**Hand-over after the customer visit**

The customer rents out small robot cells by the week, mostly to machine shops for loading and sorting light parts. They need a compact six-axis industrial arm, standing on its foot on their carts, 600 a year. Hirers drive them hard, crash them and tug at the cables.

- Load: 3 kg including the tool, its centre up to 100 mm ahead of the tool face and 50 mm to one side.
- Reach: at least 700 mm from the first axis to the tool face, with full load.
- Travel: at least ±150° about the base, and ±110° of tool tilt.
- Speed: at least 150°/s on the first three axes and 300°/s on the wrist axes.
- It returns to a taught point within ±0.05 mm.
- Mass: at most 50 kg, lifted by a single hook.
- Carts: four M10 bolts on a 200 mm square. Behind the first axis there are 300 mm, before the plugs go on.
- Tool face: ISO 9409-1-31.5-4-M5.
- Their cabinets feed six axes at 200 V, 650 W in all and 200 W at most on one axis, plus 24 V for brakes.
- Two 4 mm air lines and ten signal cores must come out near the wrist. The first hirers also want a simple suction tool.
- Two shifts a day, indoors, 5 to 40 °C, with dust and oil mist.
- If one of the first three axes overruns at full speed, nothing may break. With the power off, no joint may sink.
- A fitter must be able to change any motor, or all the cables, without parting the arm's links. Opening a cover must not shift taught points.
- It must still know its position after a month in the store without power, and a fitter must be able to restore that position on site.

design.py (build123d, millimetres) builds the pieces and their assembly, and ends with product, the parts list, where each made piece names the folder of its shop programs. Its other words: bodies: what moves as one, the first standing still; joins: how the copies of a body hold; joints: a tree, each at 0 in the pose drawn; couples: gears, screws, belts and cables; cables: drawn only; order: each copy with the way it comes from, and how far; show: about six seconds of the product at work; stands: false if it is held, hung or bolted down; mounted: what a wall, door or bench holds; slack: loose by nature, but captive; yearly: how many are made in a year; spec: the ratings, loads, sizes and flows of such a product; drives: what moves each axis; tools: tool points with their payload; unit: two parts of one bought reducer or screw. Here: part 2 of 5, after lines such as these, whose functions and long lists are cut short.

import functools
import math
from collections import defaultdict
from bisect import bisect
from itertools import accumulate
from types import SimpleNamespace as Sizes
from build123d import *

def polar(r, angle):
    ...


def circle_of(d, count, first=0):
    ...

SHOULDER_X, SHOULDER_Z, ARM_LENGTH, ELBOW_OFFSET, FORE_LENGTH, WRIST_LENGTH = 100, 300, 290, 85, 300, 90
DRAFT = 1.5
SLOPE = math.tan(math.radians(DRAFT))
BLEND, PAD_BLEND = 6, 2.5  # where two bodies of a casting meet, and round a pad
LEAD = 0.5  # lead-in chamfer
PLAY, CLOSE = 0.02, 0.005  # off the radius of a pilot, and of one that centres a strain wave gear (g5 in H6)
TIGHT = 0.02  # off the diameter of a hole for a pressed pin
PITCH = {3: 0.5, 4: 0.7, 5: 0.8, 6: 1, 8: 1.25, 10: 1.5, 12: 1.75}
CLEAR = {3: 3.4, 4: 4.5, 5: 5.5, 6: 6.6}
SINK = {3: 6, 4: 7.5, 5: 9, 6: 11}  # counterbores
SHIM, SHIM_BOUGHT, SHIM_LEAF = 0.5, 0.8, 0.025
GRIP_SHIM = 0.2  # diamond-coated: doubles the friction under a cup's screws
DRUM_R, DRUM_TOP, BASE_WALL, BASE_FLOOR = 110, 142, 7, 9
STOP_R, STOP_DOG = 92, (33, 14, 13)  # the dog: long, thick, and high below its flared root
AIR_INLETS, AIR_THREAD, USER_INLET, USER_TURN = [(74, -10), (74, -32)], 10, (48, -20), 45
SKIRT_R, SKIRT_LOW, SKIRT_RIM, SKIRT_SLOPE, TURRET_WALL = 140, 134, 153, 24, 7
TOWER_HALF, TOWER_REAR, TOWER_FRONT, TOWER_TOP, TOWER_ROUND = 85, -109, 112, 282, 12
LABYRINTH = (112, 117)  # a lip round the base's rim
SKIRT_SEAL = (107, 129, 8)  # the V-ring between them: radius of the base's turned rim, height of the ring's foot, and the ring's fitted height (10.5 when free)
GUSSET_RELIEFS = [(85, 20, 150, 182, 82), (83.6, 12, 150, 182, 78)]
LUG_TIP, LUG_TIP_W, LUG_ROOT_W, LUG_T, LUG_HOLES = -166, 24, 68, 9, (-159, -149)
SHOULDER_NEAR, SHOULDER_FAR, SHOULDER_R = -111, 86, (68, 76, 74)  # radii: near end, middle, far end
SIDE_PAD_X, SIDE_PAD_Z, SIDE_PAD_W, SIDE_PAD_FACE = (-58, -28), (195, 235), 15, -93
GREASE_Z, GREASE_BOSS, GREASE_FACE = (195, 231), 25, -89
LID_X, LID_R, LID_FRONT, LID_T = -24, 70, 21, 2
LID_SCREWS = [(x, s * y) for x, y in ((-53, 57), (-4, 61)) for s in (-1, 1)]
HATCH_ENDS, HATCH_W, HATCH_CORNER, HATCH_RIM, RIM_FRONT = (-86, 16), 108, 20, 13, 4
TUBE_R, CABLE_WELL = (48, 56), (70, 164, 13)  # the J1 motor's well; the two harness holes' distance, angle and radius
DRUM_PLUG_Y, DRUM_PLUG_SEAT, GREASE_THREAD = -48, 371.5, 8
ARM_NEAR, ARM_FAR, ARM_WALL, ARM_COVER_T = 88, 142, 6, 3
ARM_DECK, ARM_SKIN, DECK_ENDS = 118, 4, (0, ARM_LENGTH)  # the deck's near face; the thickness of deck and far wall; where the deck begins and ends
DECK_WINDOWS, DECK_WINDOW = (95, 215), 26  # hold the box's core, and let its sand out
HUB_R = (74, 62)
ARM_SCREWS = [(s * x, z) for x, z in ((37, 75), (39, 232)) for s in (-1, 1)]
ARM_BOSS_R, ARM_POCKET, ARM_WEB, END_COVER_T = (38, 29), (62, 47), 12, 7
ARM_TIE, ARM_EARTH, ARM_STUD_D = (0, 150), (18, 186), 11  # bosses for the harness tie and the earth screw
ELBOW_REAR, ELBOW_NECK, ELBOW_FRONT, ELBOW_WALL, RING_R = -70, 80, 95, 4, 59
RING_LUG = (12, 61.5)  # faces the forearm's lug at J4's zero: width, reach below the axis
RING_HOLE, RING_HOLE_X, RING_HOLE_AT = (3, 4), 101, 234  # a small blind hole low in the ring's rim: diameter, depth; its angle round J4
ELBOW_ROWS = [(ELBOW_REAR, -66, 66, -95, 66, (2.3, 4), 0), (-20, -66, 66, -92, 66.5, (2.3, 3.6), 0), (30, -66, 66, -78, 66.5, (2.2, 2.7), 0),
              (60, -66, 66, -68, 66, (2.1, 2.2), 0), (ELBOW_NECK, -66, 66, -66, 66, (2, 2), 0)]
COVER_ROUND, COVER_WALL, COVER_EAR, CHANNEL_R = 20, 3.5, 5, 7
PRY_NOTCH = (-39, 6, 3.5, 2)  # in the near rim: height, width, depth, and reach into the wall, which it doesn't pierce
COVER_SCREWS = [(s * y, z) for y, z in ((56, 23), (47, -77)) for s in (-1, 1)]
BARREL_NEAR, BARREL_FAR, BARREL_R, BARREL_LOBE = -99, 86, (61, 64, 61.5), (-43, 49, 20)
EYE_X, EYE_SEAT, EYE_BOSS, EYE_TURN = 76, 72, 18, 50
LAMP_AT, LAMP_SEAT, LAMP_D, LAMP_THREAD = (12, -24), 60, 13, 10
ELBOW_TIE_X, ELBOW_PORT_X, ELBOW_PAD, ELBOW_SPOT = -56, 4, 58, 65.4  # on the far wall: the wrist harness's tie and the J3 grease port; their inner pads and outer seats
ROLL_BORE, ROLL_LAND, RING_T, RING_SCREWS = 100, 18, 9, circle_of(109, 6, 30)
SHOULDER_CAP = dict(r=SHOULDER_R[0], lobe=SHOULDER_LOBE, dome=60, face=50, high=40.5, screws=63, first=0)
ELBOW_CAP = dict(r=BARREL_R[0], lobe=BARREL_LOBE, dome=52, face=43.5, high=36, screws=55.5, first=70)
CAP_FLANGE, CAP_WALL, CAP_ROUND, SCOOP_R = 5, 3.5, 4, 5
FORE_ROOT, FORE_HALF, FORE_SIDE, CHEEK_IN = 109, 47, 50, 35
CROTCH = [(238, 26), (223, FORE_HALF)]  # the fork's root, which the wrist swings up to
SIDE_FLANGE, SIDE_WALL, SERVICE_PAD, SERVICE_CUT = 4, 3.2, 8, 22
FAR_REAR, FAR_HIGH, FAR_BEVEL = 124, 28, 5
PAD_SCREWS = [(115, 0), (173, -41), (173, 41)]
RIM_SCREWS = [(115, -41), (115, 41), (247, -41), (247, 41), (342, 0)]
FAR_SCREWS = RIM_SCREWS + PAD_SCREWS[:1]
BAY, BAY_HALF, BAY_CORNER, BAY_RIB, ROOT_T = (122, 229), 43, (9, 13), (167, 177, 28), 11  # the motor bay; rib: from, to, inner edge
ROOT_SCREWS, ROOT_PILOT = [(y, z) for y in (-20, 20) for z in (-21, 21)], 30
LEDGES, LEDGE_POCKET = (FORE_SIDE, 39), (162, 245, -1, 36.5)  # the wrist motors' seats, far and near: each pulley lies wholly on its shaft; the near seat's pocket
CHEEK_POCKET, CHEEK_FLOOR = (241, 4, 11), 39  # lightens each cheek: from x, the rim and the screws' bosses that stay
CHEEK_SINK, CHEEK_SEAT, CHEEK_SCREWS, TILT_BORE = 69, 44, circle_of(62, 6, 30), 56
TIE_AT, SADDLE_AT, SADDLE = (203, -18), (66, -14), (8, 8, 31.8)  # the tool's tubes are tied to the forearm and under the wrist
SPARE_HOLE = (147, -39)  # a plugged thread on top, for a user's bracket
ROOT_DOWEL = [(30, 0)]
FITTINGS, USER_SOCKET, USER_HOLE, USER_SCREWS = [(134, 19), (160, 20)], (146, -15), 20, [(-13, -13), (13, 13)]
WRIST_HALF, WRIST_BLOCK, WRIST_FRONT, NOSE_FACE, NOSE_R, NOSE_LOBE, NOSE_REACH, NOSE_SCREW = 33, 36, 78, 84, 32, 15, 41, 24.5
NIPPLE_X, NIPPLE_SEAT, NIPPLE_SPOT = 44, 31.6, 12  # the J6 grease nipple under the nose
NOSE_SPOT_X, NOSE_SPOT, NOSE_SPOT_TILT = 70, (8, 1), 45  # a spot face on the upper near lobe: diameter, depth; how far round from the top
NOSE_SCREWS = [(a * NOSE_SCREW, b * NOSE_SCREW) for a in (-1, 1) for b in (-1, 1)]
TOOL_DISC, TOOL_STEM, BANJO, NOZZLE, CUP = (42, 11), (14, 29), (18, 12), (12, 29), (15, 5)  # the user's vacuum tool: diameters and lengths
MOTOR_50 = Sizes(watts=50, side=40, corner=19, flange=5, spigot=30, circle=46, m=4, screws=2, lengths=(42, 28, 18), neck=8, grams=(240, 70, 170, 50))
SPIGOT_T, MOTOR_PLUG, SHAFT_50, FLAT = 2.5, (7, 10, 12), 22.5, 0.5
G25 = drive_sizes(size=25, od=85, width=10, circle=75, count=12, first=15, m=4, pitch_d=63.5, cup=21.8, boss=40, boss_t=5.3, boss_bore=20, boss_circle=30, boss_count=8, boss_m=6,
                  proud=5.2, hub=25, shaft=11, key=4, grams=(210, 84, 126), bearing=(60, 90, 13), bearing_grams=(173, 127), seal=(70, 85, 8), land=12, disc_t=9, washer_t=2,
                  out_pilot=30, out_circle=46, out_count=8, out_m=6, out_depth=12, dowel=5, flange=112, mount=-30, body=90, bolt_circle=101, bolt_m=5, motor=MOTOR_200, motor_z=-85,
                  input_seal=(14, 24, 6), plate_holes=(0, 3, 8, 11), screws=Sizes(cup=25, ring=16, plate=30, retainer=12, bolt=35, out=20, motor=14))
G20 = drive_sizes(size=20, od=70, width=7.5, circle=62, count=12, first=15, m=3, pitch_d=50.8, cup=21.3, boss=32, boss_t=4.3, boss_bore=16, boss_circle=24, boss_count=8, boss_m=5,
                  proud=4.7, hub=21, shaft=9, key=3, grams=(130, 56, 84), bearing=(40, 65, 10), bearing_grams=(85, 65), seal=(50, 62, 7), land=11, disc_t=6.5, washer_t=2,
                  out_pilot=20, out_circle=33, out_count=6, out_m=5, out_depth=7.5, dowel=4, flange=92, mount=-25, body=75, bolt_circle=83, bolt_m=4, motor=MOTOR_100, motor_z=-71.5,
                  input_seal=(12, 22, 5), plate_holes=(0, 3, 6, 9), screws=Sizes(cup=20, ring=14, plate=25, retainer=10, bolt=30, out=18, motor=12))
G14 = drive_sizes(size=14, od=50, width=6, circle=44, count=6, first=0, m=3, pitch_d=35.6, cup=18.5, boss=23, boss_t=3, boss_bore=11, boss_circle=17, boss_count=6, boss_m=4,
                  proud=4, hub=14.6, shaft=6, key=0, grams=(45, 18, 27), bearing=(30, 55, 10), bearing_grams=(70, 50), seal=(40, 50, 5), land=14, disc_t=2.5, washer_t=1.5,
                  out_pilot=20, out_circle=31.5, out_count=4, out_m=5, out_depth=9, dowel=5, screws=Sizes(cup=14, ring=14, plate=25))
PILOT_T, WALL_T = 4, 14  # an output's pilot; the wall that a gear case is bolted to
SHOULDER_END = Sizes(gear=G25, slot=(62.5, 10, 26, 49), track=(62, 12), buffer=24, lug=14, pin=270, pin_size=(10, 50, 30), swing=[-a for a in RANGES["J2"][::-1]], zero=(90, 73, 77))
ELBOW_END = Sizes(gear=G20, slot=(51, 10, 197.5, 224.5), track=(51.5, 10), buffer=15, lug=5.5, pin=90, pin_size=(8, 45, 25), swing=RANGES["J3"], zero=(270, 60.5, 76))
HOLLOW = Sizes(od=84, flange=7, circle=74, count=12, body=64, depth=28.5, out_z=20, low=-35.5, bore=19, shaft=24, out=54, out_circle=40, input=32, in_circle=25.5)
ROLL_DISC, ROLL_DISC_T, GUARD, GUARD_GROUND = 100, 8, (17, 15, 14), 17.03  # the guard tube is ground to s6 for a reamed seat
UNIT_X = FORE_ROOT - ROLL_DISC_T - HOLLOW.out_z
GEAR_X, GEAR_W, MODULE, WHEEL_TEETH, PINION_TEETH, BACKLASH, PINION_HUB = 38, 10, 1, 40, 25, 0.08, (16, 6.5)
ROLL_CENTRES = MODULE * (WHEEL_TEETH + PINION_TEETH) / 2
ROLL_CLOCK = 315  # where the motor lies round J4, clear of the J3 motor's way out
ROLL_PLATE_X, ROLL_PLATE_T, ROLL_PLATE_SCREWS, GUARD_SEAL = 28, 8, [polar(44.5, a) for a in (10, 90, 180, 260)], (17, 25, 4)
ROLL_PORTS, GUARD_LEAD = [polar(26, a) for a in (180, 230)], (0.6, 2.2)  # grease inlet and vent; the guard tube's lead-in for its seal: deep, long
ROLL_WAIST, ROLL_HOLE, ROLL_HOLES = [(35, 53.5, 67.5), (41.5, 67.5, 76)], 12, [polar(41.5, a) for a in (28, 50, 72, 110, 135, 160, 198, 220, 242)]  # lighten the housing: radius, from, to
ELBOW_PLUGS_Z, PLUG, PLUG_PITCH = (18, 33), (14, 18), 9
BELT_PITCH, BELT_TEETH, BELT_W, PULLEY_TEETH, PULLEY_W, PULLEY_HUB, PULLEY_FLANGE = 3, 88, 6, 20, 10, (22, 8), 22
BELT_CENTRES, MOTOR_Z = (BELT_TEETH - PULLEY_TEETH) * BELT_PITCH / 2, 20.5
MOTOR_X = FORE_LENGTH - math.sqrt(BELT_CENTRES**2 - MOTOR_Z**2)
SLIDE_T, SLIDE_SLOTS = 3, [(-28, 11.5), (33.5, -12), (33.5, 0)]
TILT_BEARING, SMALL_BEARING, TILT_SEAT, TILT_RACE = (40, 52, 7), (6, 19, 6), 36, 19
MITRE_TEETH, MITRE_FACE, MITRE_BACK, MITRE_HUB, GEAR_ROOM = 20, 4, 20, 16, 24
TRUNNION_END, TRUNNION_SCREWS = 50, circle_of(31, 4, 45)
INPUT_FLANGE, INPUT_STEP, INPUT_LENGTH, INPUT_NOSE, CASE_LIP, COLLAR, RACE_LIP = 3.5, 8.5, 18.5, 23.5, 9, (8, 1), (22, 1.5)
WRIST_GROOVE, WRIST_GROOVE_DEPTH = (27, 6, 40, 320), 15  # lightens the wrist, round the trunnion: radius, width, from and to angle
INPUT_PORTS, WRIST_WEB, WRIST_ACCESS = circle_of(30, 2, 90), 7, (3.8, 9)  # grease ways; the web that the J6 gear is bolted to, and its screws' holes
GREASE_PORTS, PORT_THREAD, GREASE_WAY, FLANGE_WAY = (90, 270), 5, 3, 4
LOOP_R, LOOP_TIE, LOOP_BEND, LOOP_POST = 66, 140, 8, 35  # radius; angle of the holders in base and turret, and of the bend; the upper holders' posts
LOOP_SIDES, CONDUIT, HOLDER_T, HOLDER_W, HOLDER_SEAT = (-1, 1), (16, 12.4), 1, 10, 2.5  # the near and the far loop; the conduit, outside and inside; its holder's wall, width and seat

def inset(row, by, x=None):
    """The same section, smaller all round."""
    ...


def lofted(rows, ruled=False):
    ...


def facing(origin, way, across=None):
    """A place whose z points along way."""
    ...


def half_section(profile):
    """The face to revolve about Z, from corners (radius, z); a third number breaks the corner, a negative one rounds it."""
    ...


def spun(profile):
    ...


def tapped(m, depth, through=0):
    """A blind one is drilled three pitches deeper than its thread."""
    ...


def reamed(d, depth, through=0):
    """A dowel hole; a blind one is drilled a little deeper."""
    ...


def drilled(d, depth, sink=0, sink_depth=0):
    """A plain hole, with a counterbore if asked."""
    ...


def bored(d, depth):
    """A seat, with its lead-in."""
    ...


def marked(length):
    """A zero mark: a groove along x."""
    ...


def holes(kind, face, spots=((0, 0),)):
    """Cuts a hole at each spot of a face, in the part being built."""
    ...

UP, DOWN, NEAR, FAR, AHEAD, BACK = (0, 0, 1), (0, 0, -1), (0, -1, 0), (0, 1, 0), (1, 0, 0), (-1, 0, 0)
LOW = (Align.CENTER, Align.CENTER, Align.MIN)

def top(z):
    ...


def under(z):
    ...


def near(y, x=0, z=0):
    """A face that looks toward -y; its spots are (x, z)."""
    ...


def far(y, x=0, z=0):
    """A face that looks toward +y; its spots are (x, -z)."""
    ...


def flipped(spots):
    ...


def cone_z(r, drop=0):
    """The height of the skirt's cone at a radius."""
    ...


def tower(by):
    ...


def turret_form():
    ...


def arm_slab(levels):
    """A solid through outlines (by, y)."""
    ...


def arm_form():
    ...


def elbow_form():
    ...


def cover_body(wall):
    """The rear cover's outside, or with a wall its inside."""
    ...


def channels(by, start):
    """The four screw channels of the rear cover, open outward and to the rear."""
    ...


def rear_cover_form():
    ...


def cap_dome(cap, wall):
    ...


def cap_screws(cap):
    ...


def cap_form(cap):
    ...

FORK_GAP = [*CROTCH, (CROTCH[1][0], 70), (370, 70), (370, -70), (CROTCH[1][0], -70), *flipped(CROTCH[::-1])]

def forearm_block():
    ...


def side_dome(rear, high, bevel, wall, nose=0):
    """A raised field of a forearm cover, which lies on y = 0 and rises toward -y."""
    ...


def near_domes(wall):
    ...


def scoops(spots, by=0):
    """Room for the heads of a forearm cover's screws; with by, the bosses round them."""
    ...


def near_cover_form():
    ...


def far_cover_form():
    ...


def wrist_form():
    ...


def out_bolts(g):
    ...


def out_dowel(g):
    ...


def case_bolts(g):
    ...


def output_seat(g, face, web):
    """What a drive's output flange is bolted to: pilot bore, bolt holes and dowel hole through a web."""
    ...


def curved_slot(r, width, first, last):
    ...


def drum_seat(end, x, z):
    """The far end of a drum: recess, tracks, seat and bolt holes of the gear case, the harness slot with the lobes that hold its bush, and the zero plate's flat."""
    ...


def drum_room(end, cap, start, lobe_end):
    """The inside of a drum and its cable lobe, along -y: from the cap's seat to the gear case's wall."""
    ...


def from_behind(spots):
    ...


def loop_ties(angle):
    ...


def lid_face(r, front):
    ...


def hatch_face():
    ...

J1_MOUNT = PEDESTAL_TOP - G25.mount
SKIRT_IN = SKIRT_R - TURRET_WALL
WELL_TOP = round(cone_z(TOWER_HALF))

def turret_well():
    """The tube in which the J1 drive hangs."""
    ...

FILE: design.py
@functools.cache
def turret_room():
    floor = WELL_TOP - TURRET_WALL
    with BuildPart() as room:
        add(tower(TURRET_WALL))
        revolve(half_section([(0, SKIRT_LOW), (SKIRT_R, SKIRT_LOW), (SKIRT_R, SKIRT_RIM), (TOWER_HALF, WELL_TOP), (0, WELL_TOP)]), Axis.Z, mode=Mode.SUBTRACT)
        extrude(top(TOWER_TOP - HATCH_RIM) * lid_face(LID_R + 2, RIM_FRONT), amount=HATCH_RIM, mode=Mode.SUBTRACT)
        extrude(top(TOWER_TOP - HATCH_RIM - 1) * hatch_face(), amount=HATCH_RIM + 4)
        # the drum, and the wall that carries the J2 drive
        with Locations(far(ARM_NEAR + G25.mount - WALL_T, SHOULDER_X, SHOULDER_Z)):
            Cylinder(SHOULDER_R[2] + 1, 50, align=LOW, mode=Mode.SUBTRACT)
        with Locations(near(0, SHOULDER_X, SHOULDER_Z)):
            add(drum_room(SHOULDER_END, SHOULDER_CAP, SHOULDER_NEAR, -20))
        with Locations((SHOULDER_X, DRUM_PLUG_Y, DRUM_PLUG_SEAT - 10)):
            Cone(8, 10, 10, align=LOW, mode=Mode.SUBTRACT)
        # under the skirt, with the J1 dog
        with BuildPart(mode=Mode.PRIVATE) as skirt:
            revolve(half_section([(TUBE_R[1], SKIRT_LOW - 1), (SKIRT_IN, SKIRT_LOW - 1), (SKIRT_IN, cone_z(SKIRT_IN, TURRET_WALL), -3), (TOWER_HALF, floor), (TUBE_R[1], floor, -4)]), Axis.Z)
            revolve(half_section([(LABYRINTH[0], SKIRT_LOW + 2), (LABYRINTH[1], SKIRT_LOW + 2), (LABYRINTH[1], floor), (LABYRINTH[0], floor)]), Axis.Z, mode=Mode.SUBTRACT)
            with BuildSketch(Plane.YZ.offset(-LABYRINTH[0] - 1)):
                half, low = STOP_DOG[1] / 2, DRUM_TOP + 4
                side = [(half, low), (half, low + STOP_DOG[2]), (2 * half, floor + 1)]
                Polygon(*side, *[(-y, z) for y, z in side[::-1]], align=None)
            extrude(amount=STOP_DOG[0], mode=Mode.SUBTRACT)
        add(skirt.part)
        with Locations(*[(*polar(CABLE_WELL[0], side * CABLE_WELL[1]), floor - 8) for side in LOOP_SIDES]):
            Cylinder(CABLE_WELL[2], 22, align=LOW)
        with Locations((0, 0, SKIRT_LOW - 1)):
            Cylinder(TUBE_R[0], WELL_TOP - SKIRT_LOW + 3, align=LOW)
    return room.part


def make_turret():
    with BuildPart() as turret:
        add(turret_form())
        add(turret_room(), mode=Mode.SUBTRACT)
        add(turret_well())
        inner, outer, face = LABYRINTH[0] - 1, LABYRINTH[1] + 1, SKIRT_SEAL[1] + SKIRT_SEAL[2]  # the labyrinth's end is turned for the V-ring's lip
        revolve(half_section([(inner, SKIRT_LOW + 1), (outer, SKIRT_LOW + 1), (outer, face), (inner, face)]), Axis.Z, mode=Mode.SUBTRACT)
        holes(bored(G25.body, WALL_T + 6), under(J1_MOUNT))
        holes(tapped(G25.bolt_m, WALL_T), under(J1_MOUNT), case_bolts(G25))
        drum_seat(SHOULDER_END, SHOULDER_X, SHOULDER_Z)
        holes(tapped(4, 9), near(SHOULDER_NEAR, SHOULDER_X, SHOULDER_Z), cap_screws(SHOULDER_CAP))
        holes(tapped(5, 7), near(SIDE_PAD_FACE), [(x, z) for x in SIDE_PAD_X for z in SIDE_PAD_Z])
        holes(tapped(GREASE_THREAD, 14, 1), near(GREASE_FACE), [(0, z) for z in GREASE_Z])
        holes(drilled(16, 5), Pos(SHOULDER_X, DRUM_PLUG_Y, DRUM_PLUG_SEAT + 5))
        holes(tapped(GREASE_THREAD, 12, 1), Pos(SHOULDER_X, DRUM_PLUG_Y, DRUM_PLUG_SEAT))
        with Locations((LID_FRONT + 1, 0, TOWER_TOP)):  # the lid's seat is milled on into the drum's blend
            Box(10, HATCH_W, 5, align=(Align.MAX, Align.CENTER, Align.MIN), mode=Mode.SUBTRACT)
        holes(tapped(4, 8), top(TOWER_TOP), LID_SCREWS)
        for *slot, floor in GUSSET_RELIEFS:
            extrude(near(floor, SHOULDER_X, SHOULDER_Z) * curved_slot(*slot), amount=TOWER_HALF - floor + 1, dir=FAR, mode=Mode.SUBTRACT)
        holes(marked(4), top(SKIRT_LOW + LUG_T), [(LUG_TIP + 1, 0)])
        holes(tapped(4, LUG_T, 1), top(SKIRT_LOW + LUG_T), [(x, 0) for x in LUG_HOLES])
        holes(tapped(4, TURRET_WALL, 1), under(WELL_TOP - TURRET_WALL), loop_ties(LOOP_TIE))
    return turret.part


def cap_room(cap):
    return cap_dome(cap, CAP_WALL).cut(*[Pos(x, y, -1) * Solid.make_cone(SCOOP_R + CAP_WALL - 0.5, SCOOP_R + CAP_WALL + 1.5, cap["high"]) for x, y in cap_screws(cap)])


def cap_part(cap):
    with BuildPart() as part:
        add(cap_form(cap))
        add(cap_room(cap), mode=Mode.SUBTRACT)
        holes(drilled(CLEAR[4], CAP_FLANGE + 3, SINK[4], 3.5), top(CAP_FLANGE + 3), cap_screws(cap))
    return part.part


def make_shoulder_cap():
    return cap_part(SHOULDER_CAP)


def make_elbow_cap():
    return cap_part(ELBOW_CAP)


ARM_ENDS = [(SHOULDER_END, 0), (ELBOW_END, ARM_LENGTH)]
ARM_FLOOR, ARM_SEAT = ARM_FAR - ARM_SKIN, ARM_DECK - 2


def stop_pin_at(end, z):
    return Vector(*polar(end.track[0], end.pin)) + Vector(0, z)


@functools.cache
def arm_room():
    """The lower arm's channel and box, round its deck, hub bosses, stop lugs, screw bosses and tie posts."""
    deep, wall = ARM_FLOOR - ARM_NEAR, lambda y: ARM_WALL - 1 + 1.2 * SLOPE * (y - ARM_NEAR)
    with BuildPart() as room:
        add(arm_slab([(wall(y), y) for y in (ARM_NEAR, ARM_FLOOR)]))
        fillet(room.edges().group_by(Axis.Y)[-1], 3)
        with BuildPart(mode=Mode.PRIVATE) as deck:  # with its blends into the side walls
            with Locations((0, ARM_DECK + ARM_SKIN / 2, DECK_ENDS[0])):
                Box(4 * HUB_R[0], ARM_SKIN + 2 * PAD_BLEND, DECK_ENDS[1] - DECK_ENDS[0], align=LOW)
            for face, way in ((ARM_DECK, -1), (ARM_DECK + ARM_SKIN, 1)):
                add(arm_slab([(wall(face) + PAD_BLEND, face), (wall(face) - 0.5, face + way * (PAD_BLEND + 0.5))]), mode=Mode.SUBTRACT)
            with Locations(*[near(ARM_DECK, 0, z) for z in DECK_WINDOWS]):
                Cylinder(DECK_WINDOW / 2, 4 * ARM_SKIN, mode=Mode.SUBTRACT)
        add(deck.part, mode=Mode.SUBTRACT)
        for (end, z), r in zip(ARM_ENDS, ARM_BOSS_R):
            with Locations(near(ARM_NEAR, 0, z)):
                add(spun([(0, 0), (r, 0), (r + 1.4, -deep + 3), (r + 4.4, -deep - 0.2), (r + 4.4, -deep - 1), (0, -deep - 1)]), mode=Mode.SUBTRACT)
        screw_lugs = [(Vector(x, z), 0 if x > 0 else 180, 11, 6) for x, z in ARM_SCREWS]
        stop_lugs = [(stop_pin_at(end, z), end.pin, 2 * end.pin_size[0], 7.5) for end, z in ARM_ENDS]
        for lugs, floor in ((screw_lugs, ARM_DECK), (stop_lugs, ARM_FLOOR)):
            with BuildSketch(Plane.XZ.offset(-ARM_NEAR)):
                for spot, out, width, shift in lugs:
                    with Locations(spot + Vector(*polar(shift, out))):
                        SlotCenterToCenter(12, width, rotation=out)
            extrude(amount=ARM_NEAR - floor - 1, taper=-DRAFT, mode=Mode.SUBTRACT)
        with Locations(*[far(ARM_SEAT - 2, x, z) for x, z in (ARM_TIE, ARM_EARTH)]):
            Cone(ARM_STUD_D / 2, ARM_STUD_D / 2 + 1, ARM_FLOOR - ARM_SEAT + 3, align=LOW, mode=Mode.SUBTRACT)
    return room.part


def make_lower_arm():
    with BuildPart() as arm:
        add(arm_form())
        add(arm_room(), mode=Mode.SUBTRACT)
        for (end, z), pocket in zip(ARM_ENDS, ARM_POCKET):
            holes(bored(pocket, ARM_FAR - ARM_NEAR - ARM_WEB), far(ARM_FAR, 0, z))
            output_seat(end.gear, near(ARM_NEAR, 0, z), ARM_WEB)
            holes(reamed(end.pin_size[0] - TIGHT, end.pin_size[2]), near(ARM_NEAR), [stop_pin_at(end, z)])
        holes(tapped(5, 10), near(ARM_NEAR), ARM_SCREWS)
        holes(drilled(ARM_STUD_D + 2, 2), near(ARM_SEAT - 2), [ARM_TIE, ARM_EARTH])
        holes(tapped(4, 8.5), near(ARM_SEAT), [ARM_TIE, ARM_EARTH])
    return arm.part


ELBOW_BACK = facing((ELBOW_REAR, 0, 0), BACK, (0, -1, 0))


def ahead(x):
    """A face that looks toward +x; its spots are (y, z)."""
    return facing((x, 0, 0), AHEAD)


def behind(x):
    """A face that looks toward -x; its spots are (-y, z)."""
    return facing((x, 0, 0), BACK, (0, -1, 0))


@functools.cache
def elbow_room():
    rows = [inset(row, ELBOW_WALL) for row in ELBOW_ROWS]
    with BuildPart() as room:
        add(lofted([inset(rows[0], 0, ELBOW_REAR - 3), *rows[1:-1], inset(rows[-1], 0, ELBOW_FRONT - ROLL_LAND)]))
        with Locations(behind(ELBOW_FRONT + 3)):
            Cylinder(ROLL_BORE / 2 - 2.5, ROLL_LAND + 5, align=LOW)
        with Locations((ELBOW_REAR + 13, 0, 0)):
            add(channels(-1, 0), mode=Mode.SUBTRACT)
        with Locations(far(ARM_NEAR + G20.mount - WALL_T, 0, -ELBOW_OFFSET)):
            Cylinder(BARREL_R[2] + 1, 50, align=LOW, mode=Mode.SUBTRACT)
        with Locations(near(0, 0, -ELBOW_OFFSET)):
            add(drum_room(ELBOW_END, ELBOW_CAP, BARREL_NEAR, -30))
        with Locations((EYE_X - 1, 0, EYE_SEAT - 22)):
            Cone(7, 9, 16, align=LOW, mode=Mode.SUBTRACT)
        with Locations((*LAMP_AT, LAMP_SEAT - 8)):
            Cone(9, 12, 14, align=LOW, mode=Mode.SUBTRACT)
        with Locations(far(ELBOW_PAD, ELBOW_TIE_X), far(ELBOW_PAD, ELBOW_PORT_X)):
            Cone(6.5, 8.5, 5, align=LOW, mode=Mode.SUBTRACT)
    return room.part


def make_elbow_housing():
    with BuildPart() as elbow:
        add(elbow_form())
        add(elbow_room(), mode=Mode.SUBTRACT)
        drum_seat(ELBOW_END, 0, -ELBOW_OFFSET)
        holes(tapped(4, 9), near(BARREL_NEAR, 0, -ELBOW_OFFSET), cap_screws(ELBOW_CAP))
        holes(bored(ROLL_BORE, ROLL_LAND + 1), ahead(ELBOW_FRONT))
        holes(tapped(4, 9), ahead(ELBOW_FRONT), RING_SCREWS)
        holes(tapped(4, 8), ELBOW_BACK, COVER_SCREWS)
        holes(tapped(8, 15), top(EYE_SEAT), [(EYE_X, 0)])
        holes(drilled(LAMP_D + 1, 8), top(LAMP_SEAT + 8), [LAMP_AT])
        holes(tapped(LAMP_THREAD, 10, 1), top(LAMP_SEAT), [LAMP_AT])
        for x, m in ((ELBOW_TIE_X, 4), (ELBOW_PORT_X, GREASE_THREAD)):
            holes(drilled(2 * m, 2), far(ELBOW_SPOT + 2, x))
            holes(tapped(m, 8, 1), far(ELBOW_SPOT, x))
    return elbow.part


@functools.cache
def rear_cover_room():
    return cover_body(COVER_WALL).cut(Pos(1, 0, 0) * channels(COVER_WALL - 0.5, ELBOW_REAR))


def make_rear_cover():
    with BuildPart() as cover:
        add(rear_cover_form())
        add(rear_cover_room(), mode=Mode.SUBTRACT)
        with Locations((ELBOW_REAR, ELBOW_ROWS[0][1], PRY_NOTCH[0])):
            Box(2 * PRY_NOTCH[2], 2 * PRY_NOTCH[3], PRY_NOTCH[1], mode=Mode.SUBTRACT)
        holes(drilled(CLEAR[4], COVER_EAR), behind(ELBOW_REAR - COVER_EAR), COVER_SCREWS)
    return cover.part


def bay_outline(by, y):
    """The forearm's motor bay from the side, with a rib from the top and from the bottom."""
    half, (first, last, edge) = BAY_HALF - by, BAY_RIB
    upper = [(BAY[0] + by, half), (first - by, half), (first - by, edge - by), (last + by, edge - by), (last + by, half),
             (BAY[1] - BAY_CORNER[0] - by, half), (BAY[1] - by, half - BAY_CORNER[1])]
    with BuildSketch() as bay:
        Polygon(*flipped(upper), *upper[::-1], align=None)
        fillet(bay.vertices(), 3)
    return near(y) * bay.sketch.face().outer_wire()


def forearm_bay(side=FORE_SIDE):
    return Solid.make_loft([bay_outline(SLOPE * (FORE_SIDE - abs(y)), y) for y in (-side, 0, side)], True)


def fork_gap():
    with BuildPart() as gap:
        with BuildSketch(Plane.XZ):
            Polygon(*FORK_GAP[::-1], align=None)
        extrude(amount=CHEEK_IN, both=True)
    return gap.part


def side_pocket(x0, x1, z0, z1):
    with BuildSketch() as pocket:
        with Locations(((x0 + x1) / 2, -(z0 + z1) / 2)):
            RectangleRounded(x1 - x0, z1 - z0, 3.5)
    return pocket.sketch

def cheek_pocket():
    start, rim, boss = CHEEK_POCKET
    with BuildSketch() as pocket:
        with Locations((FORE_LENGTH, 0)):
            Circle(FORE_HALF - rim)
            Rectangle(FORE_LENGTH - start, 2 * (FORE_HALF - rim), align=(Align.MAX, Align.CENTER))
            Circle(CHEEK_SINK / 2, mode=Mode.SUBTRACT)
            Rectangle(FORE_HALF, boss, align=(Align.MIN, Align.CENTER), mode=Mode.SUBTRACT)
        with Locations(*RIM_SCREWS[2:4]):
            Circle(boss / 2 + 1, mode=Mode.SUBTRACT)
        fillet([v for v in pocket.vertices() if min(abs(v.X - start), abs(abs(v.Y) - boss / 2)) < 0.01 or (abs(v.Y) > FORE_HALF - rim - 0.01 and v.X < FORE_LENGTH - 1)], 3.5)
    return pocket.sketch


def root_pocket():
    with BuildSketch() as pocket:
        with Locations((FORE_ROOT + ROOT_T + 10, 0)):
            RectangleRounded(20, 72, 8.5)
    return pocket.sketch


SIDES = (Location(), Rot(180, 0, 0))  # the forearm's far side, and the near side, which is the same turned over
MOTOR_SEATS = [far(ledge, MOTOR_X, MOTOR_Z) for ledge in LEDGES]


def make_forearm():
    with BuildPart() as fore:
        add(forearm_block())
        add([forearm_bay(), fork_gap()], mode=Mode.SUBTRACT)
        extrude(near(0) * root_pocket(), amount=FORE_SIDE, both=True, mode=Mode.SUBTRACT)
        extrude(SIDES[1] * far(LEDGES[1]) * side_pocket(*LEDGE_POCKET), amount=FORE_SIDE, mode=Mode.SUBTRACT)
        for side, bore, seat, cover in zip(SIDES, (TILT_BORE, TILT_BEARING[1]), MOTOR_SEATS, (FAR_SCREWS, PAD_SCREWS + RIM_SCREWS)):
            extrude(side * far(CHEEK_FLOOR) * cheek_pocket(), amount=FORE_SIDE, mode=Mode.SUBTRACT)
            holes(tapped(4, 8.5), side * seat, flipped(SLIDE_SLOTS))
            holes(tapped(4, 8), side * far(FORE_SIDE), cover)
            holes(drilled(CHEEK_SINK, FORE_SIDE - CHEEK_SEAT), side * far(FORE_SIDE, FORE_LENGTH))
            holes(bored(bore, CHEEK_SEAT - CHEEK_IN), side * far(CHEEK_SEAT, FORE_LENGTH))
            holes(tapped(3, CHEEK_SEAT - CHEEK_IN, 1), side * far(CHEEK_SEAT, FORE_LENGTH), CHEEK_SCREWS)
        holes(bored(ROOT_PILOT, ROOT_T), behind(FORE_ROOT))
        holes(drilled(CLEAR[5], ROOT_T), behind(FORE_ROOT), ROOT_SCREWS)
        holes(reamed(G20.dowel, ROOT_T, 1), behind(FORE_ROOT), from_behind(ROOT_DOWEL))
        holes(tapped(8, CROTCH[0][0] - BAY[1] + 2, 1), ahead(CROTCH[0][0]), ROOT_SCREWS)  # the driver's way to the root screws
        holes(drilled(10, 2), top(FORE_HALF + 2), [TIE_AT, SPARE_HOLE])
        holes(tapped(PORT_THREAD, 5, 1), top(FORE_HALF), [SPARE_HOLE])
        holes(tapped(4, 7, 1), top(FORE_HALF), [TIE_AT])
        holes(marked(8), Pos(FORE_LENGTH, CHEEK_IN + 3, FORE_HALF) * Rot(0, 0, 90))
    return fore.part


@functools.cache
def near_cover_room():
    return near_domes(SIDE_WALL).cut(scoops(RIM_SCREWS[2:], SIDE_WALL))


@functools.cache
def far_cover_room():
    return side_dome(FAR_REAR, FAR_HIGH, FAR_BEVEL, SIDE_WALL).cut(scoops(RIM_SCREWS[2:], SIDE_WALL))


def make_near_cover():
    with BuildPart() as cover:
        add(near_cover_form())
        add(near_cover_room(), mode=Mode.SUBTRACT)
        holes(drilled(CLEAR[4], SIDE_FLANGE), near(-SIDE_FLANGE), RIM_SCREWS)
        holes(drilled(CLEAR[4], SERVICE_PAD), near(-SERVICE_PAD), PAD_SCREWS)
        holes(tapped(AIR_THREAD, SERVICE_PAD, 1), near(-SERVICE_PAD), FITTINGS)
        holes(drilled(USER_HOLE, SERVICE_PAD), near(-SERVICE_PAD), [USER_SOCKET])
        holes(tapped(3, SERVICE_PAD, 1), near(-SERVICE_PAD, *USER_SOCKET), USER_SCREWS)
    return cover.part


def make_far_cover():
    with BuildPart() as cover:
        add(far_cover_form())
        add(far_cover_room(), mode=Mode.SUBTRACT)
        holes(drilled(CLEAR[4], SIDE_FLANGE), near(-SIDE_FLANGE), FAR_SCREWS)
    return cover.part


WRIST_SEAT = WRIST_LENGTH + G14.back - INPUT_FLANGE  # the shoulder that the J6 gear is bolted to
STEP_ROOM, CASE_SCREWS = (38, INPUT_STEP - INPUT_FLANGE + 0.5), circle_of(G14.circle, 2)  # the two screws that hold the J6 gear together on the bench
WRIST_SCREWS = circle_of(G14.circle, 2, 60) + circle_of(G14.circle, 2, 120)
WRIST_BACK = -WRIST_HALF - 1.2
CUP_FLOOR, CUP_PILOT, CUP_RELIEF = TILT_SEAT - G14.cup - GRIP_SHIM, G14.boss_bore - 2 * CLOSE, TILT_BEARING[1] - 4


def make_wrist_body():
    with BuildPart() as wrist:
        add(wrist_form())
        holes(bored(G14.bearing[1], WRIST_FRONT - WRIST_SEAT), ahead(WRIST_FRONT))
        holes(drilled(*STEP_ROOM), ahead(WRIST_SEAT))
        holes(drilled(GEAR_ROOM, WRIST_SEAT - STEP_ROOM[1]), ahead(WRIST_SEAT - STEP_ROOM[1]))
        holes(drilled(SINK[3] + 1, 3.5), ahead(WRIST_SEAT), CASE_SCREWS)
        holes(drilled(WRIST_ACCESS[0], WRIST_WEB), ahead(WRIST_SEAT), WRIST_SCREWS)
        holes(drilled(WRIST_ACCESS[1], WRIST_SEAT - WRIST_WEB - WRIST_BACK), behind(WRIST_BACK), WRIST_SCREWS)
        holes(tapped(4, 10), ahead(WRIST_FRONT), NOSE_SCREWS)
        holes(tapped(PORT_THREAD, 7), behind(WRIST_BACK))  # the outlet for the grease of J6 and the mitre gears
        holes(drilled(GREASE_WAY, 1 - WRIST_BACK - GEAR_ROOM / 2), behind(WRIST_BACK))
        holes(drilled(NIPPLE_SPOT, 2), under(-NIPPLE_SEAT - 2), [(NIPPLE_X, 0)])
        holes(tapped(PORT_THREAD, 4.5, 1), under(-NIPPLE_SEAT), [(NIPPLE_X, 0)])
        holes(drilled(NOSE_SPOT[0], NOSE_SPOT[1] + 1), Rot(NOSE_SPOT_TILT, 0, 0) * top(NOSE_REACH + 1), [(NOSE_SPOT_X, 0)])
        holes(marked(4), far(WRIST_HALF, 0, WRIST_HALF) * Rot(0, 0, 90))
        holes(bored(GEAR_ROOM, WRIST_HALF + GEAR_ROOM / 2 + 0.3), near(-WRIST_HALF))
        holes(tapped(3, 9), near(-WRIST_HALF), TRUNNION_SCREWS)
        extrude(near(-WRIST_HALF) * curved_slot(*WRIST_GROOVE), amount=WRIST_GROOVE_DEPTH, dir=FAR, mode=Mode.SUBTRACT)
        # the tilt bearing's seat, and the floor and pilot for the J5 cup
        holes(bored(TILT_BEARING[1], WRIST_HALF - TILT_RACE), far(WRIST_HALF))
        with Locations(far(CUP_FLOOR)):
            Cylinder(CUP_RELIEF / 2, TILT_RACE - CUP_FLOOR, align=LOW, mode=Mode.SUBTRACT)
            Cylinder(CUP_PILOT / 2, TILT_RACE - CUP_FLOOR, align=LOW)
        holes(tapped(G14.boss_m, 6, 1), far(CUP_FLOOR), circle_of(G14.boss_circle, G14.boss_count))
    return wrist.part


# ================================================================ turned and milled pieces of the drives
def race_r(bearing):
    """The radius of a bearing's rollers or balls."""
    return (bearing[0] + bearing[1]) / 4


def cup_bolts(g):
    return circle_of(g.boss_circle, g.boss_count)


def ring_bolts(g):
    return circle_of(g.circle, g.count, g.first)


def plate_bolts(g):
    """The four screws of the rigid ring that also hold the motor plate; they stand clear of the motor, and at J1 under the hatch."""
    return [ring_bolts(g)[k] for k in g.plate_holes]


def short_bolts(g):
    return [spot for spot in ring_bolts(g) if spot not in plate_bolts(g)]


def retainer_bolts(g):
    return circle_of(g.bolt_circle, 4)


def flange_nose(g):
    """The height of a flange's middle, where its grease plug sits."""
    return -PILOT_T - 1 if g is G14 else PILOT_T


def motor_bolts(motor):
    return circle_of(motor.circle, motor.screws, 45)


def flange_profile(g, stock=0):
    """Its spigot passes the clamp disc and centres the cup; it is ground in one holding with the bearing's seat, for which stock is left."""
    land, seat, spigot, pilot = g.seal[0] / 2, g.bearing[0] / 2 + stock, g.boss_bore / 2 - CLOSE + stock, g.out_pilot / 2
    nose = [(0, -PILOT_T - 1), (pilot, -PILOT_T - 1), (pilot, 0, LEAD)] if g is G14 else [(0, PILOT_T), (pilot - PLAY, PILOT_T, LEAD), (pilot - PLAY, 0)]
    shoulder, end = SHIM - g.land, g.race + GRIP_SHIM
    return [*nose, (land, 0, 1), (land, shoulder), (seat, shoulder), (seat, end, LEAD + stock), (spigot, end), (spigot, g.spigot_z, LEAD + stock), (0, g.spigot_z)]


def output_flange(g):
    with BuildPart() as flange:
        revolve(half_section(flange_profile(g)), Axis.Z)
        holes(tapped(g.out_m, g.out_depth), top(0), out_bolts(g))
        holes(reamed(g.dowel - TIGHT * (g is not G14), 6), top(0), out_dowel(g))
        grip = g.washer_t + g.boss_t + g.disc_t + GRIP_SHIM
        holes(tapped(g.boss_m, round(g.screws.cup - grip + 1.5 * PITCH[g.boss_m], 1)), under(g.race + GRIP_SHIM), cup_bolts(g))
        holes(tapped(PORT_THREAD, 7), top(flange_nose(g)))
        holes(drilled(FLANGE_WAY, flange_nose(g) - g.spigot_z - 7), under(g.spigot_z))
    return flange.part


def disc_profile(g):
    """A ring that clamps the bearing's inner ring and spaces the cup; it centres nothing."""
    bore, rim, seat = g.boss_bore / 2 + 0.05, round(race_r(g.bearing) - 2), g.boss_z + GRIP_SHIM
    return [(bore, g.race), (rim, g.race, 0.3), (rim, g.boss_z + 1), (g.boss / 2, g.boss_z + 1), (g.boss / 2, seat), (bore, seat)]


def clamp_disc(g):
    with BuildPart() as disc:
        revolve(half_section(disc_profile(g)), Axis.Z)
        holes(drilled(CLEAR[g.boss_m], g.disc_t), top(g.race), cup_bolts(g))
    return disc.part


def cup_washer(g, thick=None):
    """The ring under a cup's screws; a thin one is its friction shim."""
    with BuildPart() as washer:
        with BuildSketch():
            Circle(g.boss / 2 + (0 if thick else 1))
            Circle(g.boss_bore / 2 - (0 if thick else 2), mode=Mode.SUBTRACT)
            with Locations(*cup_bolts(g)):
                Circle(CLEAR[g.boss_m] / 2, mode=Mode.SUBTRACT)
        extrude(amount=thick or g.washer_t)
    return washer.part


def outer_shoulder(g):
    """The inner radius of what touches a crossed roller bearing's outer ring."""
    return math.ceil(race_r(g.bearing) + 1)


def cup_room(g):
    return round(g.pitch_d / 2 + 1.2)


def case_profile(g, stock=0):
    """stock is left in the rigid ring's seat, to be cut in one chucking with the bearing's seat."""
    bore, shoulder, body, cup, lip = g.bearing[1] / 2, outer_shoulder(g), g.body / 2 - PLAY, cup_room(g), g.seat - g.width // 2
    return [(bore, 2 - g.land, LEAD), (g.flange / 2, 2 - g.land, LEAD), (g.flange / 2, g.mount, LEAD), (body, g.mount), (body, lip, LEAD), (g.od / 2 - stock, lip, LEAD + stock),
            (g.od / 2 - stock, g.seat - stock), (cup, g.seat - stock), (cup, g.boss_z - 1), (shoulder, g.boss_z - 1), (shoulder, g.race - SHIM), (bore, g.race - SHIM)]


def gear_case(g):
    with BuildPart() as case:
        revolve(half_section(case_profile(g)), Axis.Z)
        holes(drilled(CLEAR[g.bolt_m], 2 - g.land - g.mount), top(2 - g.land), case_bolts(g))
        holes(tapped(g.m, 2 * g.m + 1.5), top(2 - g.land), retainer_bolts(g))
        holes(tapped(g.m, 2 * g.m + 1.5), under(g.seat), ring_bolts(g))
    return case.part


def retainer_profile(g):
    rim, seal, pilot, lip = g.flange / 2, g.seal[1] / 2, g.bearing[1] / 2 - PLAY, outer_shoulder(g)
    return [(seal, -2, LEAD), (rim, -2, LEAD), (rim, 2 - g.land), (pilot, 2 - g.land), (pilot, -g.land, LEAD), (lip, -g.land), (lip, -2 - g.seal[2]), (seal, -2 - g.seal[2])]


def retainer(g):
    """Its own four screws hold the drive together on the bench; eight more mount it."""
    with BuildPart() as ring:
        revolve(half_section(retainer_profile(g)), Axis.Z)
        holes(drilled(CLEAR[g.bolt_m], g.land, SINK[g.bolt_m], g.bolt_m), top(-2), case_bolts(g))
        holes(drilled(CLEAR[g.m], g.land, SINK[g.m], g.m), top(-2), retainer_bolts(g))
    return ring.part


def ring_sink(g):
    """How deep the motor plate's screws lie in it."""
    return round(g.seat + 2 * g.m - g.screws.plate - g.motor_z, 1)


def grease_ports(g):
    return [polar(g.circle / 2, a) for a in GREASE_PORTS]


def plate_profile(g):
    rim, lip, spigot, seal, hub, relief = g.body / 2 - 0.5, g.back + 3, g.motor.spigot / 2, g.input_seal, g.hub / 2 + 1.5, g.circle / 2 - 0.75 * g.m
    floor = g.motor_z + SPIGOT_T + 0.5
    return [(g.od / 2, lip, LEAD), (rim, lip, LEAD), (rim, g.motor_z, LEAD), (spigot, g.motor_z, LEAD), (spigot, floor), (seal[1] / 2, floor, LEAD), (seal[1] / 2, floor + seal[2]),
            (seal[0] / 2 + 2, floor + seal[2]), (seal[0] / 2 + 2, g.hub_end - 1), (hub, g.hub_end - 1), (hub, g.back - 1.5), (relief, g.back - 1.5), (relief, g.back), (g.od / 2, g.back)]


def motor_plate(g):
    with BuildPart() as plate:
        revolve(half_section(plate_profile(g)), Axis.Z)
        holes(drilled(CLEAR[g.m], g.back - g.motor_z, SINK[g.m], ring_sink(g)), under(g.motor_z), flipped(plate_bolts(g)))
        holes(drilled(SINK[g.m], g.m + 0.5), top(g.back), short_bolts(g))  # room for the heads of the ring's own screws
        holes(tapped(g.motor.m, g.screws.motor - g.motor.flange + 2), under(g.motor_z), flipped(motor_bolts(g.motor)))
        holes(tapped(PORT_THREAD, g.back - g.motor_z, 1), top(g.back), grease_ports(g))
        holes(drilled(g.od - g.circle - 0.5, 1.5), top(g.back), grease_ports(g))  # lets the grease into the gear's room
    return plate.part


def make_output_flange_25():
    return output_flange(G25)


def make_output_flange_20():
    return output_flange(G20)


def make_tool_flange():
    return output_flange(G14)


def make_clamp_disc_25():
    return clamp_disc(G25)


def make_clamp_disc_20():
    return clamp_disc(G20)


def make_clamp_disc_14():
    return clamp_disc(G14)


def make_cup_washer_25():
    return cup_washer(G25)


def make_cup_washer_20():
    return cup_washer(G20)


def make_cup_washer_14():
    return cup_washer(G14)


def make_gear_case_25():
    return gear_case(G25)


def make_gear_case_20():
    return gear_case(G20)


def make_bearing_retainer_25():
    return retainer(G25)


def make_bearing_retainer_20():
    return retainer(G20)


def make_motor_plate_25():
    return motor_plate(G25)


def make_motor_plate_20():
    return motor_plate(G20)


# ---------------------------------------------------------------- J4; these pieces' z is the elbow's x
RING_FACE, ROLL_BACK, DISC_X = ELBOW_FRONT + RING_T, ROLL_PLATE_X + ROLL_PLATE_T, FORE_ROOT - ROLL_DISC_T
ROLL_MOTOR = polar(ROLL_CENTRES, ROLL_CLOCK)
UNIT_BOLTS, DISC_BOLTS, WHEEL_BOLTS = circle_of(HOLLOW.circle, HOLLOW.count), circle_of(HOLLOW.out_circle, HOLLOW.count), circle_of(HOLLOW.in_circle, 6)
INPUT_X = UNIT_X + HOLLOW.low
ROLL_HOUSING_PROFILE = [(HOLLOW.body / 2, ROLL_BACK, LEAD), (ROLL_BORE / 2 - PLAY, ROLL_BACK, 1), (ROLL_BORE / 2 - PLAY, ELBOW_FRONT), (RING_LUG[1], ELBOW_FRONT), (RING_LUG[1], RING_FACE),
                        (ROLL_DISC / 2 + 0.6, RING_FACE), (ROLL_DISC / 2 + 0.6, DISC_X - 1), (HOLLOW.od / 2 + 1.5, DISC_X - 1), (HOLLOW.od / 2 + 1.5, UNIT_X), (HOLLOW.body / 2, UNIT_X, LEAD)]
ROLL_PLATE_PROFILE = [(GUARD[0] / 2 + 1, ROLL_PLATE_X), (ROLL_BORE / 2 - 0.5, ROLL_PLATE_X, LEAD), (ROLL_BORE / 2 - 0.5, ROLL_BACK), (HOLLOW.body / 2 - PLAY, ROLL_BACK),
                      (HOLLOW.body / 2 - PLAY, GEAR_X - 0.5, LEAD), (GUARD_SEAL[1] / 2, GEAR_X - 0.5, LEAD), (GUARD_SEAL[1] / 2, ROLL_BACK - 3), (GUARD[0] / 2 + 1, ROLL_BACK - 3)]
ROLL_DISC_PROFILE = [(GUARD[0] / 2, DISC_X + 1.5, LEAD), (HOLLOW.shaft / 2 + 0.5, DISC_X + 1.5), (HOLLOW.shaft / 2 + 0.5, DISC_X - 0.8), (HOLLOW.shaft / 2 + 2.5 - PLAY, DISC_X - 0.8, 0.3),
                     (HOLLOW.shaft / 2 + 2.5 - PLAY, DISC_X), (ROLL_DISC / 2, DISC_X, LEAD), (ROLL_DISC / 2, FORE_ROOT, LEAD), (ROOT_PILOT / 2 - PLAY, FORE_ROOT),
                     (ROOT_PILOT / 2 - PLAY, FORE_ROOT + PILOT_T, LEAD), (GUARD[0] / 2, FORE_ROOT + PILOT_T, LEAD)]
GUARD_PROFILE = [(GUARD[1] / 2, ROLL_PLATE_X), (GUARD[0] / 2 - GUARD_LEAD[0], ROLL_PLATE_X), (GUARD_GROUND / 2, ROLL_PLATE_X + GUARD_LEAD[1]), (GUARD_GROUND / 2, FORE_ROOT + PILOT_T), (GUARD[1] / 2, FORE_ROOT + PILOT_T)]
WHEEL_TIP, PINION_TIP = MODULE * (WHEEL_TEETH / 2 + 1), MODULE * (PINION_TEETH / 2 + 1)
# the wheel's recess is its pilot: H7 on the 32 h6 collar of the reducer's input
WHEEL_PROFILE = [(GUARD[0] / 2 + 0.5, GEAR_X), (WHEEL_TIP, GEAR_X), (WHEEL_TIP, GEAR_X + GEAR_W), (HOLLOW.input / 2, GEAR_X + GEAR_W, 0.3), (HOLLOW.input / 2, INPUT_X), (GUARD[0] / 2 + 0.5, INPUT_X)]
PINION_PROFILE = [(MOTOR_50.neck / 2, GEAR_X - PINION_HUB[1], 0.3), (PINION_HUB[0] / 2, GEAR_X - PINION_HUB[1], LEAD), (PINION_HUB[0] / 2, GEAR_X), (PINION_TIP, GEAR_X),
                  (PINION_TIP, GEAR_X + GEAR_W), (MOTOR_50.neck / 2, GEAR_X + GEAR_W, 0.3)]
PINION_SCREW_X = GEAR_X - PINION_HUB[1] / 2


def plug_bolts(ports):
    return [(s * (ports * PLUG_PITCH / 2 + 3.5), 0) for s in (-1, 1)]


def ring_outline():
    with BuildSketch() as outline:
        Circle(RING_R)
        Rectangle(RING_LUG[0], RING_LUG[1] + 1, align=(Align.CENTER, Align.MAX))
        fillet([v for v in outline.vertices() if -RING_R < v.Y < -RING_R / 2], 3.2)
    return outline.sketch


def make_roll_housing():
    with BuildPart() as housing:
        revolve(half_section(ROLL_HOUSING_PROFILE), Axis.Z)
        extrude(top(ROLL_BACK) * ring_outline(), amount=RING_FACE - ROLL_BACK, dir=UP, mode=Mode.INTERSECT)
        holes(drilled(CLEAR[4], RING_T), top(RING_FACE), RING_SCREWS)
        holes(tapped(3, 10), top(UNIT_X), UNIT_BOLTS)
        holes(tapped(4, 9), under(ROLL_BACK), flipped(ROLL_PLATE_SCREWS))
        holes(drilled(2 * PINION_TIP + 3, ROLL_PLATE_X + SHAFT_50 + 1 - ROLL_BACK), under(ROLL_BACK), flipped([ROLL_MOTOR]))  # room for the pinion
        for r, first, last in ROLL_WAIST:
            revolve(half_section([(r, first), (RING_R, first), (RING_R, last), (r, last)]), Axis.Z, mode=Mode.SUBTRACT)
        holes(drilled(ROLL_HOLE, ROLL_WAIST[0][1] - ROLL_BACK), under(ROLL_BACK), flipped(ROLL_HOLES))
        holes(drilled(*RING_HOLE), Rot(0, 0, RING_HOLE_AT) * facing((RING_R, 0, RING_HOLE_X), AHEAD))
        holes(marked(10), top(RING_FACE), [(RING_R - 4, 0)])
    return housing.part


def make_roll_plate():
    with BuildPart() as plate:
        revolve(half_section(ROLL_PLATE_PROFILE), Axis.Z)
        holes(drilled(CLEAR[4], ROLL_PLATE_T), top(ROLL_BACK), ROLL_PLATE_SCREWS)
        holes(bored(MOTOR_50.spigot, ROLL_PLATE_T + 2), under(ROLL_PLATE_X), flipped([ROLL_MOTOR]))
        holes(tapped(4, ROLL_PLATE_T, 1), Pos(*ROLL_MOTOR, ROLL_BACK), circle_of(MOTOR_50.circle, 2, ROLL_CLOCK + 90))
        holes(tapped(PORT_THREAD, GEAR_X - 0.5 - ROLL_PLATE_X, 1), top(GEAR_X - 0.5), ROLL_PORTS)
        holes(tapped(3, ROLL_PLATE_T, 1), top(ROLL_BACK), [(y, z) for y, _ in plug_bolts(6) for z in ELBOW_PLUGS_Z])
    return plate.part


def make_roll_disc():
    with BuildPart() as disc:
        revolve(half_section(ROLL_DISC_PROFILE), Axis.Z)
        holes(drilled(CLEAR[3], ROLL_DISC_T, SINK[3], 3.5), top(FORE_ROOT), DISC_BOLTS)
        holes(tapped(5, ROLL_DISC_T, 1), top(FORE_ROOT), ROOT_SCREWS)
        holes(reamed(G20.dowel - TIGHT, 5), top(FORE_ROOT), ROOT_DOWEL)
        holes(marked(4), top(FORE_ROOT), [(ROLL_DISC / 2 - 1, 0)])
    return disc.part


def make_guard_tube():
    """Ground: it is pressed into the roll disc, and the guard seal runs on it."""
    with BuildPart() as tube:
        revolve(half_section(GUARD_PROFILE), Axis.Z)
    return tube.part


def flank(teeth, backlash, radii):
    """Half a tooth's angle (radians) at each radius: 20 degree involute, radial below the base circle."""
    pitch, involute = MODULE * teeth / 2, lambda a: math.tan(a) - a
    base = pitch * math.cos(math.radians(20))
    return [(math.pi * MODULE / 2 - backlash) / (2 * pitch) + involute(math.radians(20)) - involute(math.acos(min(base / r, 1))) for r in radii]


def tooth_gaps(teeth):
    """The gaps of a spur gear with a tooth on +x."""
    radii = [MODULE * (teeth / 2 + h) for h in (-1.25, -0.7, -0.2, 0.4, 1.1)]
    side = [polar(r, 180 / teeth - math.degrees(a)) for r, a in zip(radii, flank(teeth, BACKLASH, radii))]
    with BuildSketch() as gap:
        with BuildLine():
            Spline(side)
            Spline(flipped(side))
            Line(side[0], flipped(side)[0])
            Line(side[-1], flipped(side)[-1])
        make_face()
    with BuildSketch() as gaps:
        with PolarLocations(0, teeth, 180 / teeth):
            add(gap.sketch)
    return gaps.sketch


def make_roll_wheel():
    with BuildPart() as wheel:
        revolve(half_section(WHEEL_PROFILE), Axis.Z)
        extrude(top(GEAR_X) * tooth_gaps(WHEEL_TEETH), amount=GEAR_W, dir=UP, mode=Mode.SUBTRACT)
        holes(drilled(CLEAR[3], INPUT_X - GEAR_X, SINK[3], 3), under(GEAR_X), WHEEL_BOLTS)
    return wheel.part


def make_roll_pinion():
    with BuildPart() as pinion:
        revolve(half_section(PINION_PROFILE), Axis.Z)
        extrude(top(GEAR_X) * tooth_gaps(PINION_TEETH), amount=GEAR_W, dir=UP, mode=Mode.SUBTRACT)
        holes(tapped(3, PINION_HUB[0] / 2, 1), facing((PINION_HUB[0] / 2, 0, PINION_SCREW_X), AHEAD))
    return pinion.part


# ---------------------------------------------------------------- wrist
TILT_RING = TILT_SEAT + G14.width
RACE_END, SMALL_R, CHEEK_RIM = TILT_RACE + TILT_BEARING[2], SMALL_BEARING[1] / 2, CHEEK_SINK / 2 - 0.5
CUP_ROOM, INNER_SHOULDER, OUTER_SHOULDER = 18.5, TILT_BEARING[0] / 2 + 2, TILT_BEARING[1] / 2 - 2
CHEEK_FLANGE, TRUNNION_FACE, NEAR_RACE = 3, CHEEK_SEAT + 1, CHEEK_SEAT - SHIM - TILT_BEARING[2]
TILT_CASE_PROFILE = [(CUP_ROOM, TILT_RACE), (TILT_BEARING[0] / 2, TILT_RACE, LEAD), (TILT_BEARING[0] / 2, RACE_END), (INNER_SHOULDER, RACE_END), (INNER_SHOULDER, RACE_END + 1),
                     (TILT_BEARING[1] / 2 - 0.5, RACE_END + 1), (TILT_BEARING[1] / 2 - 0.5, WRIST_HALF + 0.5), (TILT_BORE / 2 - PLAY, WRIST_HALF + 0.5, LEAD), (TILT_BORE / 2 - PLAY, CHEEK_SEAT),
                     (CHEEK_RIM, CHEEK_SEAT), (CHEEK_RIM, CHEEK_SEAT + CHEEK_FLANGE, 0.3), (G14.od / 2, CHEEK_SEAT + CHEEK_FLANGE, LEAD), (G14.od / 2, TILT_SEAT), (CUP_ROOM, TILT_SEAT)]
TRUNNION_START = MITRE_BACK + SHIM + RACE_LIP[1]
TRUNNION_PROFILE = [(SMALL_R, TRUNNION_START, 0.3), (GEAR_ROOM / 2 - PLAY, TRUNNION_START, LEAD), (GEAR_ROOM / 2 - PLAY, WRIST_HALF), (INNER_SHOULDER, WRIST_HALF), (INNER_SHOULDER, NEAR_RACE),
                    (TILT_BEARING[0] / 2, NEAR_RACE), (TILT_BEARING[0] / 2, TRUNNION_FACE, LEAD), (INPUT_NOSE / 2, TRUNNION_FACE), (INPUT_NOSE / 2, TRUNNION_END - RACE_LIP[1], LEAD), (SMALL_R, TRUNNION_END - RACE_LIP[1], 0.3)]
INNER_RACE = -G14.proud - COLLAR[1]
HUB_ROOM = RACE_LIP[0] / 2 + 0.5
INPUT_HOUSING_PROFILE = [(CUP_ROOM, 0), (G14.od / 2 - CLOSE, 0, LEAD), (G14.od / 2 - CLOSE, -INPUT_FLANGE), (CUP_ROOM, -INPUT_FLANGE), (CUP_ROOM, -INPUT_STEP, LEAD), (INPUT_NOSE / 2, -INPUT_STEP),
                         (INPUT_NOSE / 2, RACE_LIP[1] - INPUT_LENGTH, LEAD), (SMALL_R, RACE_LIP[1] - INPUT_LENGTH, 0.3), (SMALL_R, INNER_RACE - RACE_LIP[1], 0.3), (HUB_ROOM, INNER_RACE - RACE_LIP[1]),
                         (HUB_ROOM, -1), (CUP_ROOM, -1)]
FLANGE_CASE_PROFILE = [(outer_shoulder(G14), G14.race - SHIM), (G14.bearing[1] / 2 - CLOSE, G14.race - SHIM, 0.3), (G14.bearing[1] / 2 - CLOSE, G14.seat - CASE_LIP, LEAD), (G14.od / 2, G14.seat - CASE_LIP, LEAD),
                       (G14.od / 2, G14.seat), (CUP_ROOM, G14.seat), (CUP_ROOM, G14.boss_z - 1), (outer_shoulder(G14), G14.boss_z - 1)]
SHAFT_R, SHAFT_SEAT, SHAFT_TIP = G14.shaft / 2, PULLEY_W + 0.5, G14.width - 0.5
INPUT_SHAFT_PROFILE = [(0, SHAFT_TIP), (SHAFT_R, SHAFT_TIP, 0.3), (SHAFT_R, -G14.proud), (COLLAR[0] / 2, -G14.proud), (COLLAR[0] / 2, INNER_RACE), (SHAFT_R, INNER_RACE),
                       (SHAFT_R, -INPUT_LENGTH - SHAFT_SEAT, 0.3), (0, -INPUT_LENGTH - SHAFT_SEAT)]
INPUT_FLATS = [(-G14.proud + 0.5, SHAFT_TIP), (-INPUT_LENGTH - SHAFT_SEAT, -INPUT_LENGTH)]
PINION_ENDS = (MITRE_BACK - 9.5, TRUNNION_END + SHAFT_SEAT)

PINION_SHAFT_PROFILE = [(0, PINION_ENDS[0]), (SHAFT_R, PINION_ENDS[0], 0.3), (SHAFT_R, PINION_ENDS[1], 0.3), (0, PINION_ENDS[1])]
PINION_FLATS = [(PINION_ENDS[0], MITRE_BACK), (TRUNNION_END, PINION_ENDS[1])]
NOSE_BACK, NOSE_FRONT, NOSE_LIP = WRIST_FRONT - WRIST_LENGTH, NOSE_FACE - WRIST_LENGTH, outer_shoulder(G14)
NOSE_PROFILE = [(NOSE_LIP, -G14.land), (G14.bearing[1] / 2 - PLAY, -G14.land, LEAD), (G14.bearing[1] / 2 - PLAY, NOSE_BACK), (NOSE_REACH + 1, NOSE_BACK), (NOSE_REACH + 1, NOSE_FRONT),
                (G14.seal[1] / 2, NOSE_FRONT, LEAD), (G14.seal[1] / 2, NOSE_FRONT - G14.seal[2]), (NOSE_LIP, NOSE_FRONT - G14.seal[2])]
TOOL_END = TOOL_DISC[1] + TOOL_STEM[1] - 10
TOOL_PROFILE = [(0, -PILOT_T), (G14.out_pilot / 2 - PLAY, -PILOT_T, LEAD), (G14.out_pilot / 2 - PLAY, 0), (TOOL_DISC[0] / 2, 0, LEAD), (TOOL_DISC[0] / 2, TOOL_DISC[1], LEAD),
                (TOOL_STEM[0] / 2, TOOL_DISC[1]), (TOOL_STEM[0] / 2, TOOL_END, LEAD), (0, TOOL_END)]


def flats(spans, r):
    """Cuts a flat on +x over each span of the shaft being built."""
    for low, high in spans:
        with Locations((r - FLAT, 0, low)):
            Box(2, 2 * r, high - low, align=(Align.MIN, Align.CENTER, Align.MIN), mode=Mode.SUBTRACT)


def make_tilt_case():
    with BuildPart() as case:
        revolve(half_section(TILT_CASE_PROFILE), Axis.Z)
        holes(drilled(CLEAR[3], CHEEK_FLANGE), top(CHEEK_SEAT + CHEEK_FLANGE), CHEEK_SCREWS)
        holes(tapped(3, 5.5), top(TILT_SEAT), ring_bolts(G14))
    return case.part


def make_trunnion():
    with BuildPart() as trunnion:
        revolve(half_section(TRUNNION_PROFILE), Axis.Z)
        holes(drilled(CLEAR[3], TRUNNION_FACE - WRIST_HALF, SINK[3], 4), top(TRUNNION_FACE), TRUNNION_SCREWS)
    return trunnion.part


def make_bearing_cap():
    with BuildPart() as cap:
        with BuildSketch():
            Circle(CHEEK_RIM)
            Circle(OUTER_SHOULDER, mode=Mode.SUBTRACT)
            with Locations(*CHEEK_SCREWS):
                Circle(CLEAR[3] / 2, mode=Mode.SUBTRACT)
        extrude(amount=CHEEK_FLANGE)
    return cap.part


def make_input_housing():
    with BuildPart() as housing:
        revolve(half_section(INPUT_HOUSING_PROFILE), Axis.Z)
        holes(drilled(CLEAR[3], INPUT_FLANGE), top(0), ring_bolts(G14))
        holes(tapped(4, INPUT_STEP - 1, 1), top(-1), INPUT_PORTS)  # plugged at J5, open to the mitre gears at J6
    return housing.part
